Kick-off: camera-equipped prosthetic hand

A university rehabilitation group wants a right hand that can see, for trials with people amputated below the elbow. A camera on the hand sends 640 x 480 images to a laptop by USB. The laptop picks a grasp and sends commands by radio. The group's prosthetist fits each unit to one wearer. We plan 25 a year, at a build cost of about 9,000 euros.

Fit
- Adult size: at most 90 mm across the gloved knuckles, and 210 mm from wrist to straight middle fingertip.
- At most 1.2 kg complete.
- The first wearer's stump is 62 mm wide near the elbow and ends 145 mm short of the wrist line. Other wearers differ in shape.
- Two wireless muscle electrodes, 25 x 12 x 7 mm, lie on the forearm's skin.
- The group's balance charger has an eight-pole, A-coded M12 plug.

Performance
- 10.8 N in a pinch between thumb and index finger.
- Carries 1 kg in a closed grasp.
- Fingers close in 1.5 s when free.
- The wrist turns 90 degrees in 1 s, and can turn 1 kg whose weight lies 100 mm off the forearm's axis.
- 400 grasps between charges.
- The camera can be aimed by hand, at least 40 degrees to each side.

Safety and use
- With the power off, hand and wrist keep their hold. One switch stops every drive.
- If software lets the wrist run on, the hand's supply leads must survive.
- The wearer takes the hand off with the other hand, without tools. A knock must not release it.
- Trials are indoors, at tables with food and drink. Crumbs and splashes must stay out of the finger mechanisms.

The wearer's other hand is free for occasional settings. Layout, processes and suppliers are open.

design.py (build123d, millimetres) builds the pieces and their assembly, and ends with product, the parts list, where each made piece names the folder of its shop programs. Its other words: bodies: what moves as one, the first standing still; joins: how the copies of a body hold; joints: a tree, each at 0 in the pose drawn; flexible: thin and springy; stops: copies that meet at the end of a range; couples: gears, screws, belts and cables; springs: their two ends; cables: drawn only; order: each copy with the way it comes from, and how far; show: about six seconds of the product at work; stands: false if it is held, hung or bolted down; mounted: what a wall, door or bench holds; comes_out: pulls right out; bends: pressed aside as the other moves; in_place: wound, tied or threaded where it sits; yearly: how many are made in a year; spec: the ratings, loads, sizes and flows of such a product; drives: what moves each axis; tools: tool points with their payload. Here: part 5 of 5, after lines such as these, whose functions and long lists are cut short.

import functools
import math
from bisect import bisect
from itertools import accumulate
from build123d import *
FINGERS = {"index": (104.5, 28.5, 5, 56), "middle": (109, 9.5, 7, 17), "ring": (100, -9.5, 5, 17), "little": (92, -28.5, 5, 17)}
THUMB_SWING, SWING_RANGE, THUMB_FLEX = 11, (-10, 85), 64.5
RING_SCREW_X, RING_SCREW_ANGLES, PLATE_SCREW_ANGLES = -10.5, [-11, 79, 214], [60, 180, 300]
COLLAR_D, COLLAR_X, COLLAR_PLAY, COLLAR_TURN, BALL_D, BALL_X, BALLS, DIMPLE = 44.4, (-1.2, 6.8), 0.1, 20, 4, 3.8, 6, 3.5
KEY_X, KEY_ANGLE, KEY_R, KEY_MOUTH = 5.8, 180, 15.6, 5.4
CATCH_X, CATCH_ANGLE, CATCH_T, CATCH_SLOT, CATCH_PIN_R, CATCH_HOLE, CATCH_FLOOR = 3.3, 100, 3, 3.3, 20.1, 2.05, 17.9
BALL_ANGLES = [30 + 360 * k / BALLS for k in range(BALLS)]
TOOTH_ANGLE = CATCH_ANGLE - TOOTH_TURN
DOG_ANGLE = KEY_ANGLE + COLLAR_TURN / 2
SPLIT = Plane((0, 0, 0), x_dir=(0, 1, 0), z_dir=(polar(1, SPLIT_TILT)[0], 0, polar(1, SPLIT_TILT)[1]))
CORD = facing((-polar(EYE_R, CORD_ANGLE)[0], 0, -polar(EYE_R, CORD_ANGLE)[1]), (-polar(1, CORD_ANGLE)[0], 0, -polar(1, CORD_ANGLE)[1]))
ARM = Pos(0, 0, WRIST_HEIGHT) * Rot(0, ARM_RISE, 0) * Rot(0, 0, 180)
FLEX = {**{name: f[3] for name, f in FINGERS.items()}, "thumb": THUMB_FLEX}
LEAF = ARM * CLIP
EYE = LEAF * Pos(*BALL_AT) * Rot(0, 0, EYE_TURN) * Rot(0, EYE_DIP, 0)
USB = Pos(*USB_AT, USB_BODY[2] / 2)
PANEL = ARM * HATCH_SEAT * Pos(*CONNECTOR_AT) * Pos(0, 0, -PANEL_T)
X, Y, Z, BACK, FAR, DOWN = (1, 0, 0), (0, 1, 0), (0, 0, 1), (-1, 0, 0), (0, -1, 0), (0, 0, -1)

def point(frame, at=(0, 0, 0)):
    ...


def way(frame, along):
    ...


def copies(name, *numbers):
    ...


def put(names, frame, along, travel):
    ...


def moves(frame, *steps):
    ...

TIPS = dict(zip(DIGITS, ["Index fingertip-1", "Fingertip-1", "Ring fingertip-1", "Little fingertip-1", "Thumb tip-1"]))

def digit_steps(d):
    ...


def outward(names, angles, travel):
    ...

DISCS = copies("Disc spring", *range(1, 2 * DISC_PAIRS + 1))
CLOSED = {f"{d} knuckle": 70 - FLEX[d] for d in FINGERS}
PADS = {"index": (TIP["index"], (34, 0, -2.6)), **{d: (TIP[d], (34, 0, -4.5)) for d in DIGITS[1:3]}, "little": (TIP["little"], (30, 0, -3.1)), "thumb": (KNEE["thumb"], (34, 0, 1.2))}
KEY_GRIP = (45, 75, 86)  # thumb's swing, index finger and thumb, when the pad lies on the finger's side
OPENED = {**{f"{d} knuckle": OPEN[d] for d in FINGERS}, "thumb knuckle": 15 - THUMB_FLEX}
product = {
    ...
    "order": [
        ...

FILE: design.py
        put("@swing", ARM, X, 10), *(put(copy, ARM, BACK, 7) for copy in ("Shim-1", *DISCS)), put("Friction screw-1", ARM, BACK, 12),
        {"group": "palm", "steps": [{"put": ["Chassis-1"]}, *(step for d in FINGERS for step in (digit_steps(d), put(f"@{d}", ARM, DOWN, 34))), put(copies("Base screw", 1, 2, 3, 4), ARM, DOWN, 17),
                                    put("Thumb bush-2", ARM, BACK, 6), put("Palm cover-1", ARM, DOWN, 40), put(copies("Cover screw", 4, 5), ARM, DOWN, 17), put("Side band-1", ARM, Y, 7), put("Band screw-1", ARM, Y, 7)]},
        put("@palm", ARM, X, 100), put(copies("Base screw", 5, 6), ARM, BACK, 15),
        {"group": "coupling", "steps": [{"put": ["Wrist plug-1"]}, *outward(["Key pin-1"], [KEY_ANGLE], 8), put("Rotor-1", ARM, BACK, 20), *outward(copies("Ball", *range(1, BALLS + 1)), BALL_ANGLES, 8),
                                        put("Lock collar-1", ARM, X, 12), *outward(["Collar screw-1", "Catch spring-1", "Collar catch-1"], [DOG_ANGLE, CATCH_ANGLE, TOOTH_ANGLE], 10), put("Catch pin-1", ARM, X, 10)]},
        put("@coupling", ARM, BACK, 5), put(copies("Plug screw", 1, 2, 3), ARM, BACK, 48), put("Coaxial bush-1", ARM, BACK, 38),
        put("Hand board-1", ARM, Z, 15), put(copies("Board screw", 1, 2, 3), ARM, Z, 8), put("Fairing-1", ARM, Z, 30), put(copies("Cover screw", 1, 2, 3), ARM, Z, 25),
        {"put": ["Glove-1"], "in_place": "opened"},  # rolled on over the digits
        put("Wrist ring-1", ARM, BACK, 35), *(put([f"Bearing {part}-{k}" for part in ("outer ring", "inner ring", "balls")], ARM, BACK, 27) for k in (1, 2)), put("Circlip-1", ARM, BACK, 13),
        {"group": "wrist drive", "steps": [{"put": ["Motor plate-1"]}, put(copies("Dowel", 3, 4), ARM, X, 10), put(["Wrist gearmotor-1", "Wrist motor shaft-1"], ARM, BACK, 17), put(copies("Motor screw", 1, 2, 3, 4), ARM, X, 14),
                                           put("Wrist pinion-1", ARM, X, 11), put("Wrist grommet-1", ARM, BACK, 8), {"group": "bridge", "steps": [{"put": ["Pinion bridge-1"]}, put("Coaxial plug-1", ARM, X, 8)]},
                                           put("@bridge", ARM, X, 12), put(copies("Bridge screw", 1, 2), ARM, X, 17)]},
        put("@wrist drive", ARM, BACK, 40), *outward(copies("Sunk screw", 17, 18, 19), PLATE_SCREW_ANGLES, 7),
        {"group": "socket", "steps": [{"put": ["Outer socket-1"]}, put("Power switch-1", ARM, FAR, 25), put(copies("Insert", 3, 4), PANEL, Z, 8)]},
        put("@socket", ARM, BACK, 115), *outward(copies("Ring screw", 1, 2, 3), RING_SCREW_ANGLES, 8),
        {"put": ["Power board-1"], "path": moves(ARM, (0, -3, 0), (-160, 0, 0))}, put(copies("Socket screw", 1, 2), ARM, FAR, 38),
        *(step for k in (1, 2) for step in ({"group": f"pack {k}", "steps": [{"put": [f"Battery-{k}"]}, put(f"Battery pad-{k}", ARM, X, 19)]}, put(f"@pack {k}", ARM, BACK, 135))),
        {"group": "hatch", "steps": [{"put": ["Hatch-1"]}, put("Connector-1", PANEL, DOWN, 14), put("Connector nut-1", PANEL, Z, 10), put("Connector cap-1", PANEL, Z, 8)]}, put("@hatch", PANEL, Z, 16), put(copies("Ring screw", 6, 7), PANEL, Z, 9),
        {"group": "liner", "steps": [{"put": ["Inner socket-1"]}, put("Electrode-1", ARM, Y, 12), put("Electrode-2", ARM, FAR, 12), put("Insert-1", ARM, Z, 6), put("Insert-2", ARM, DOWN, 6)]},
        put("@liner", ARM, BACK, 80), put("Ring screw-4", ARM, Z, 9), put("Ring screw-5", ARM, DOWN, 9),
        {"group": "camera", "steps": [{"put": ["Camera front-1"]}, put(["Camera board-1", "Lens holder-1"], EYE, BACK, 24), put(copies("Camera screw", 3, 4), EYE, BACK, 14),
                                      put("Focus washer-1", EYE, X, 8), put("Lens-1", EYE, X, 14), put("Lens ring-1", EYE, X, 7), put("Camera rear-1", EYE, [-v for v in SPLIT.z_dir], 14), put("Camera screw-1", EYE, Y, 10), put("Camera screw-2", EYE, FAR, 10),
                                      put("Cord bush-1", EYE * CORD, Z, 6), put("Clip arm-1", LEAF, DOWN, 6), put("Neck washer-1", LEAF, DOWN, 8), put("Neck screw-1", LEAF, DOWN, 10), {"put": ["Clip foot-1"], "path": moves(LEAF, (0, 0, -0.3), (-2, 0, -9))},
                                      put("Hinge pin-1", LEAF, FAR, 30)]},
        put("Tape-1", LEAF, Z, 8), put("@camera", LEAF, Z, 12), put("USB plug-1", USB, Z, 12),
    ],
    "show": [{"move": OPENED, "seconds": 0.9}, {"move": {"wrist": -80}, "seconds": 0.6}, {"move": {**CLOSED, "thumb knuckle": -22}, "seconds": 0.9}, {"move": {"wrist": 45}, "seconds": 0.8},
             {"move": {"wrist": 0, "thumb knuckle": OPENED["thumb knuckle"], "thumb swing": KEY_GRIP[0] - THUMB_SWING}, "seconds": 0.5},
             {"move": {"index knuckle": KEY_GRIP[1] - FLEX["index"], "thumb knuckle": KEY_GRIP[2] - THUMB_FLEX}, "seconds": 0.9},
             {"move": OPENED, "seconds": 1}, {"move": {"thumb swing": 0}, "seconds": 0.3}, {"move": {name: 0 for name in OPENED}, "seconds": 0.8}],
    "stands": False,
    "mounted": ["Inner socket-1"],
    "spec": {"grams": 1030, "volts": 7.4, "loads": [{"on": TIPS[d], "newtons": 10.8, "way": way(PADS[d][0], Z), "at": point(*PADS[d])} for d in ("index", "thumb")]},
}
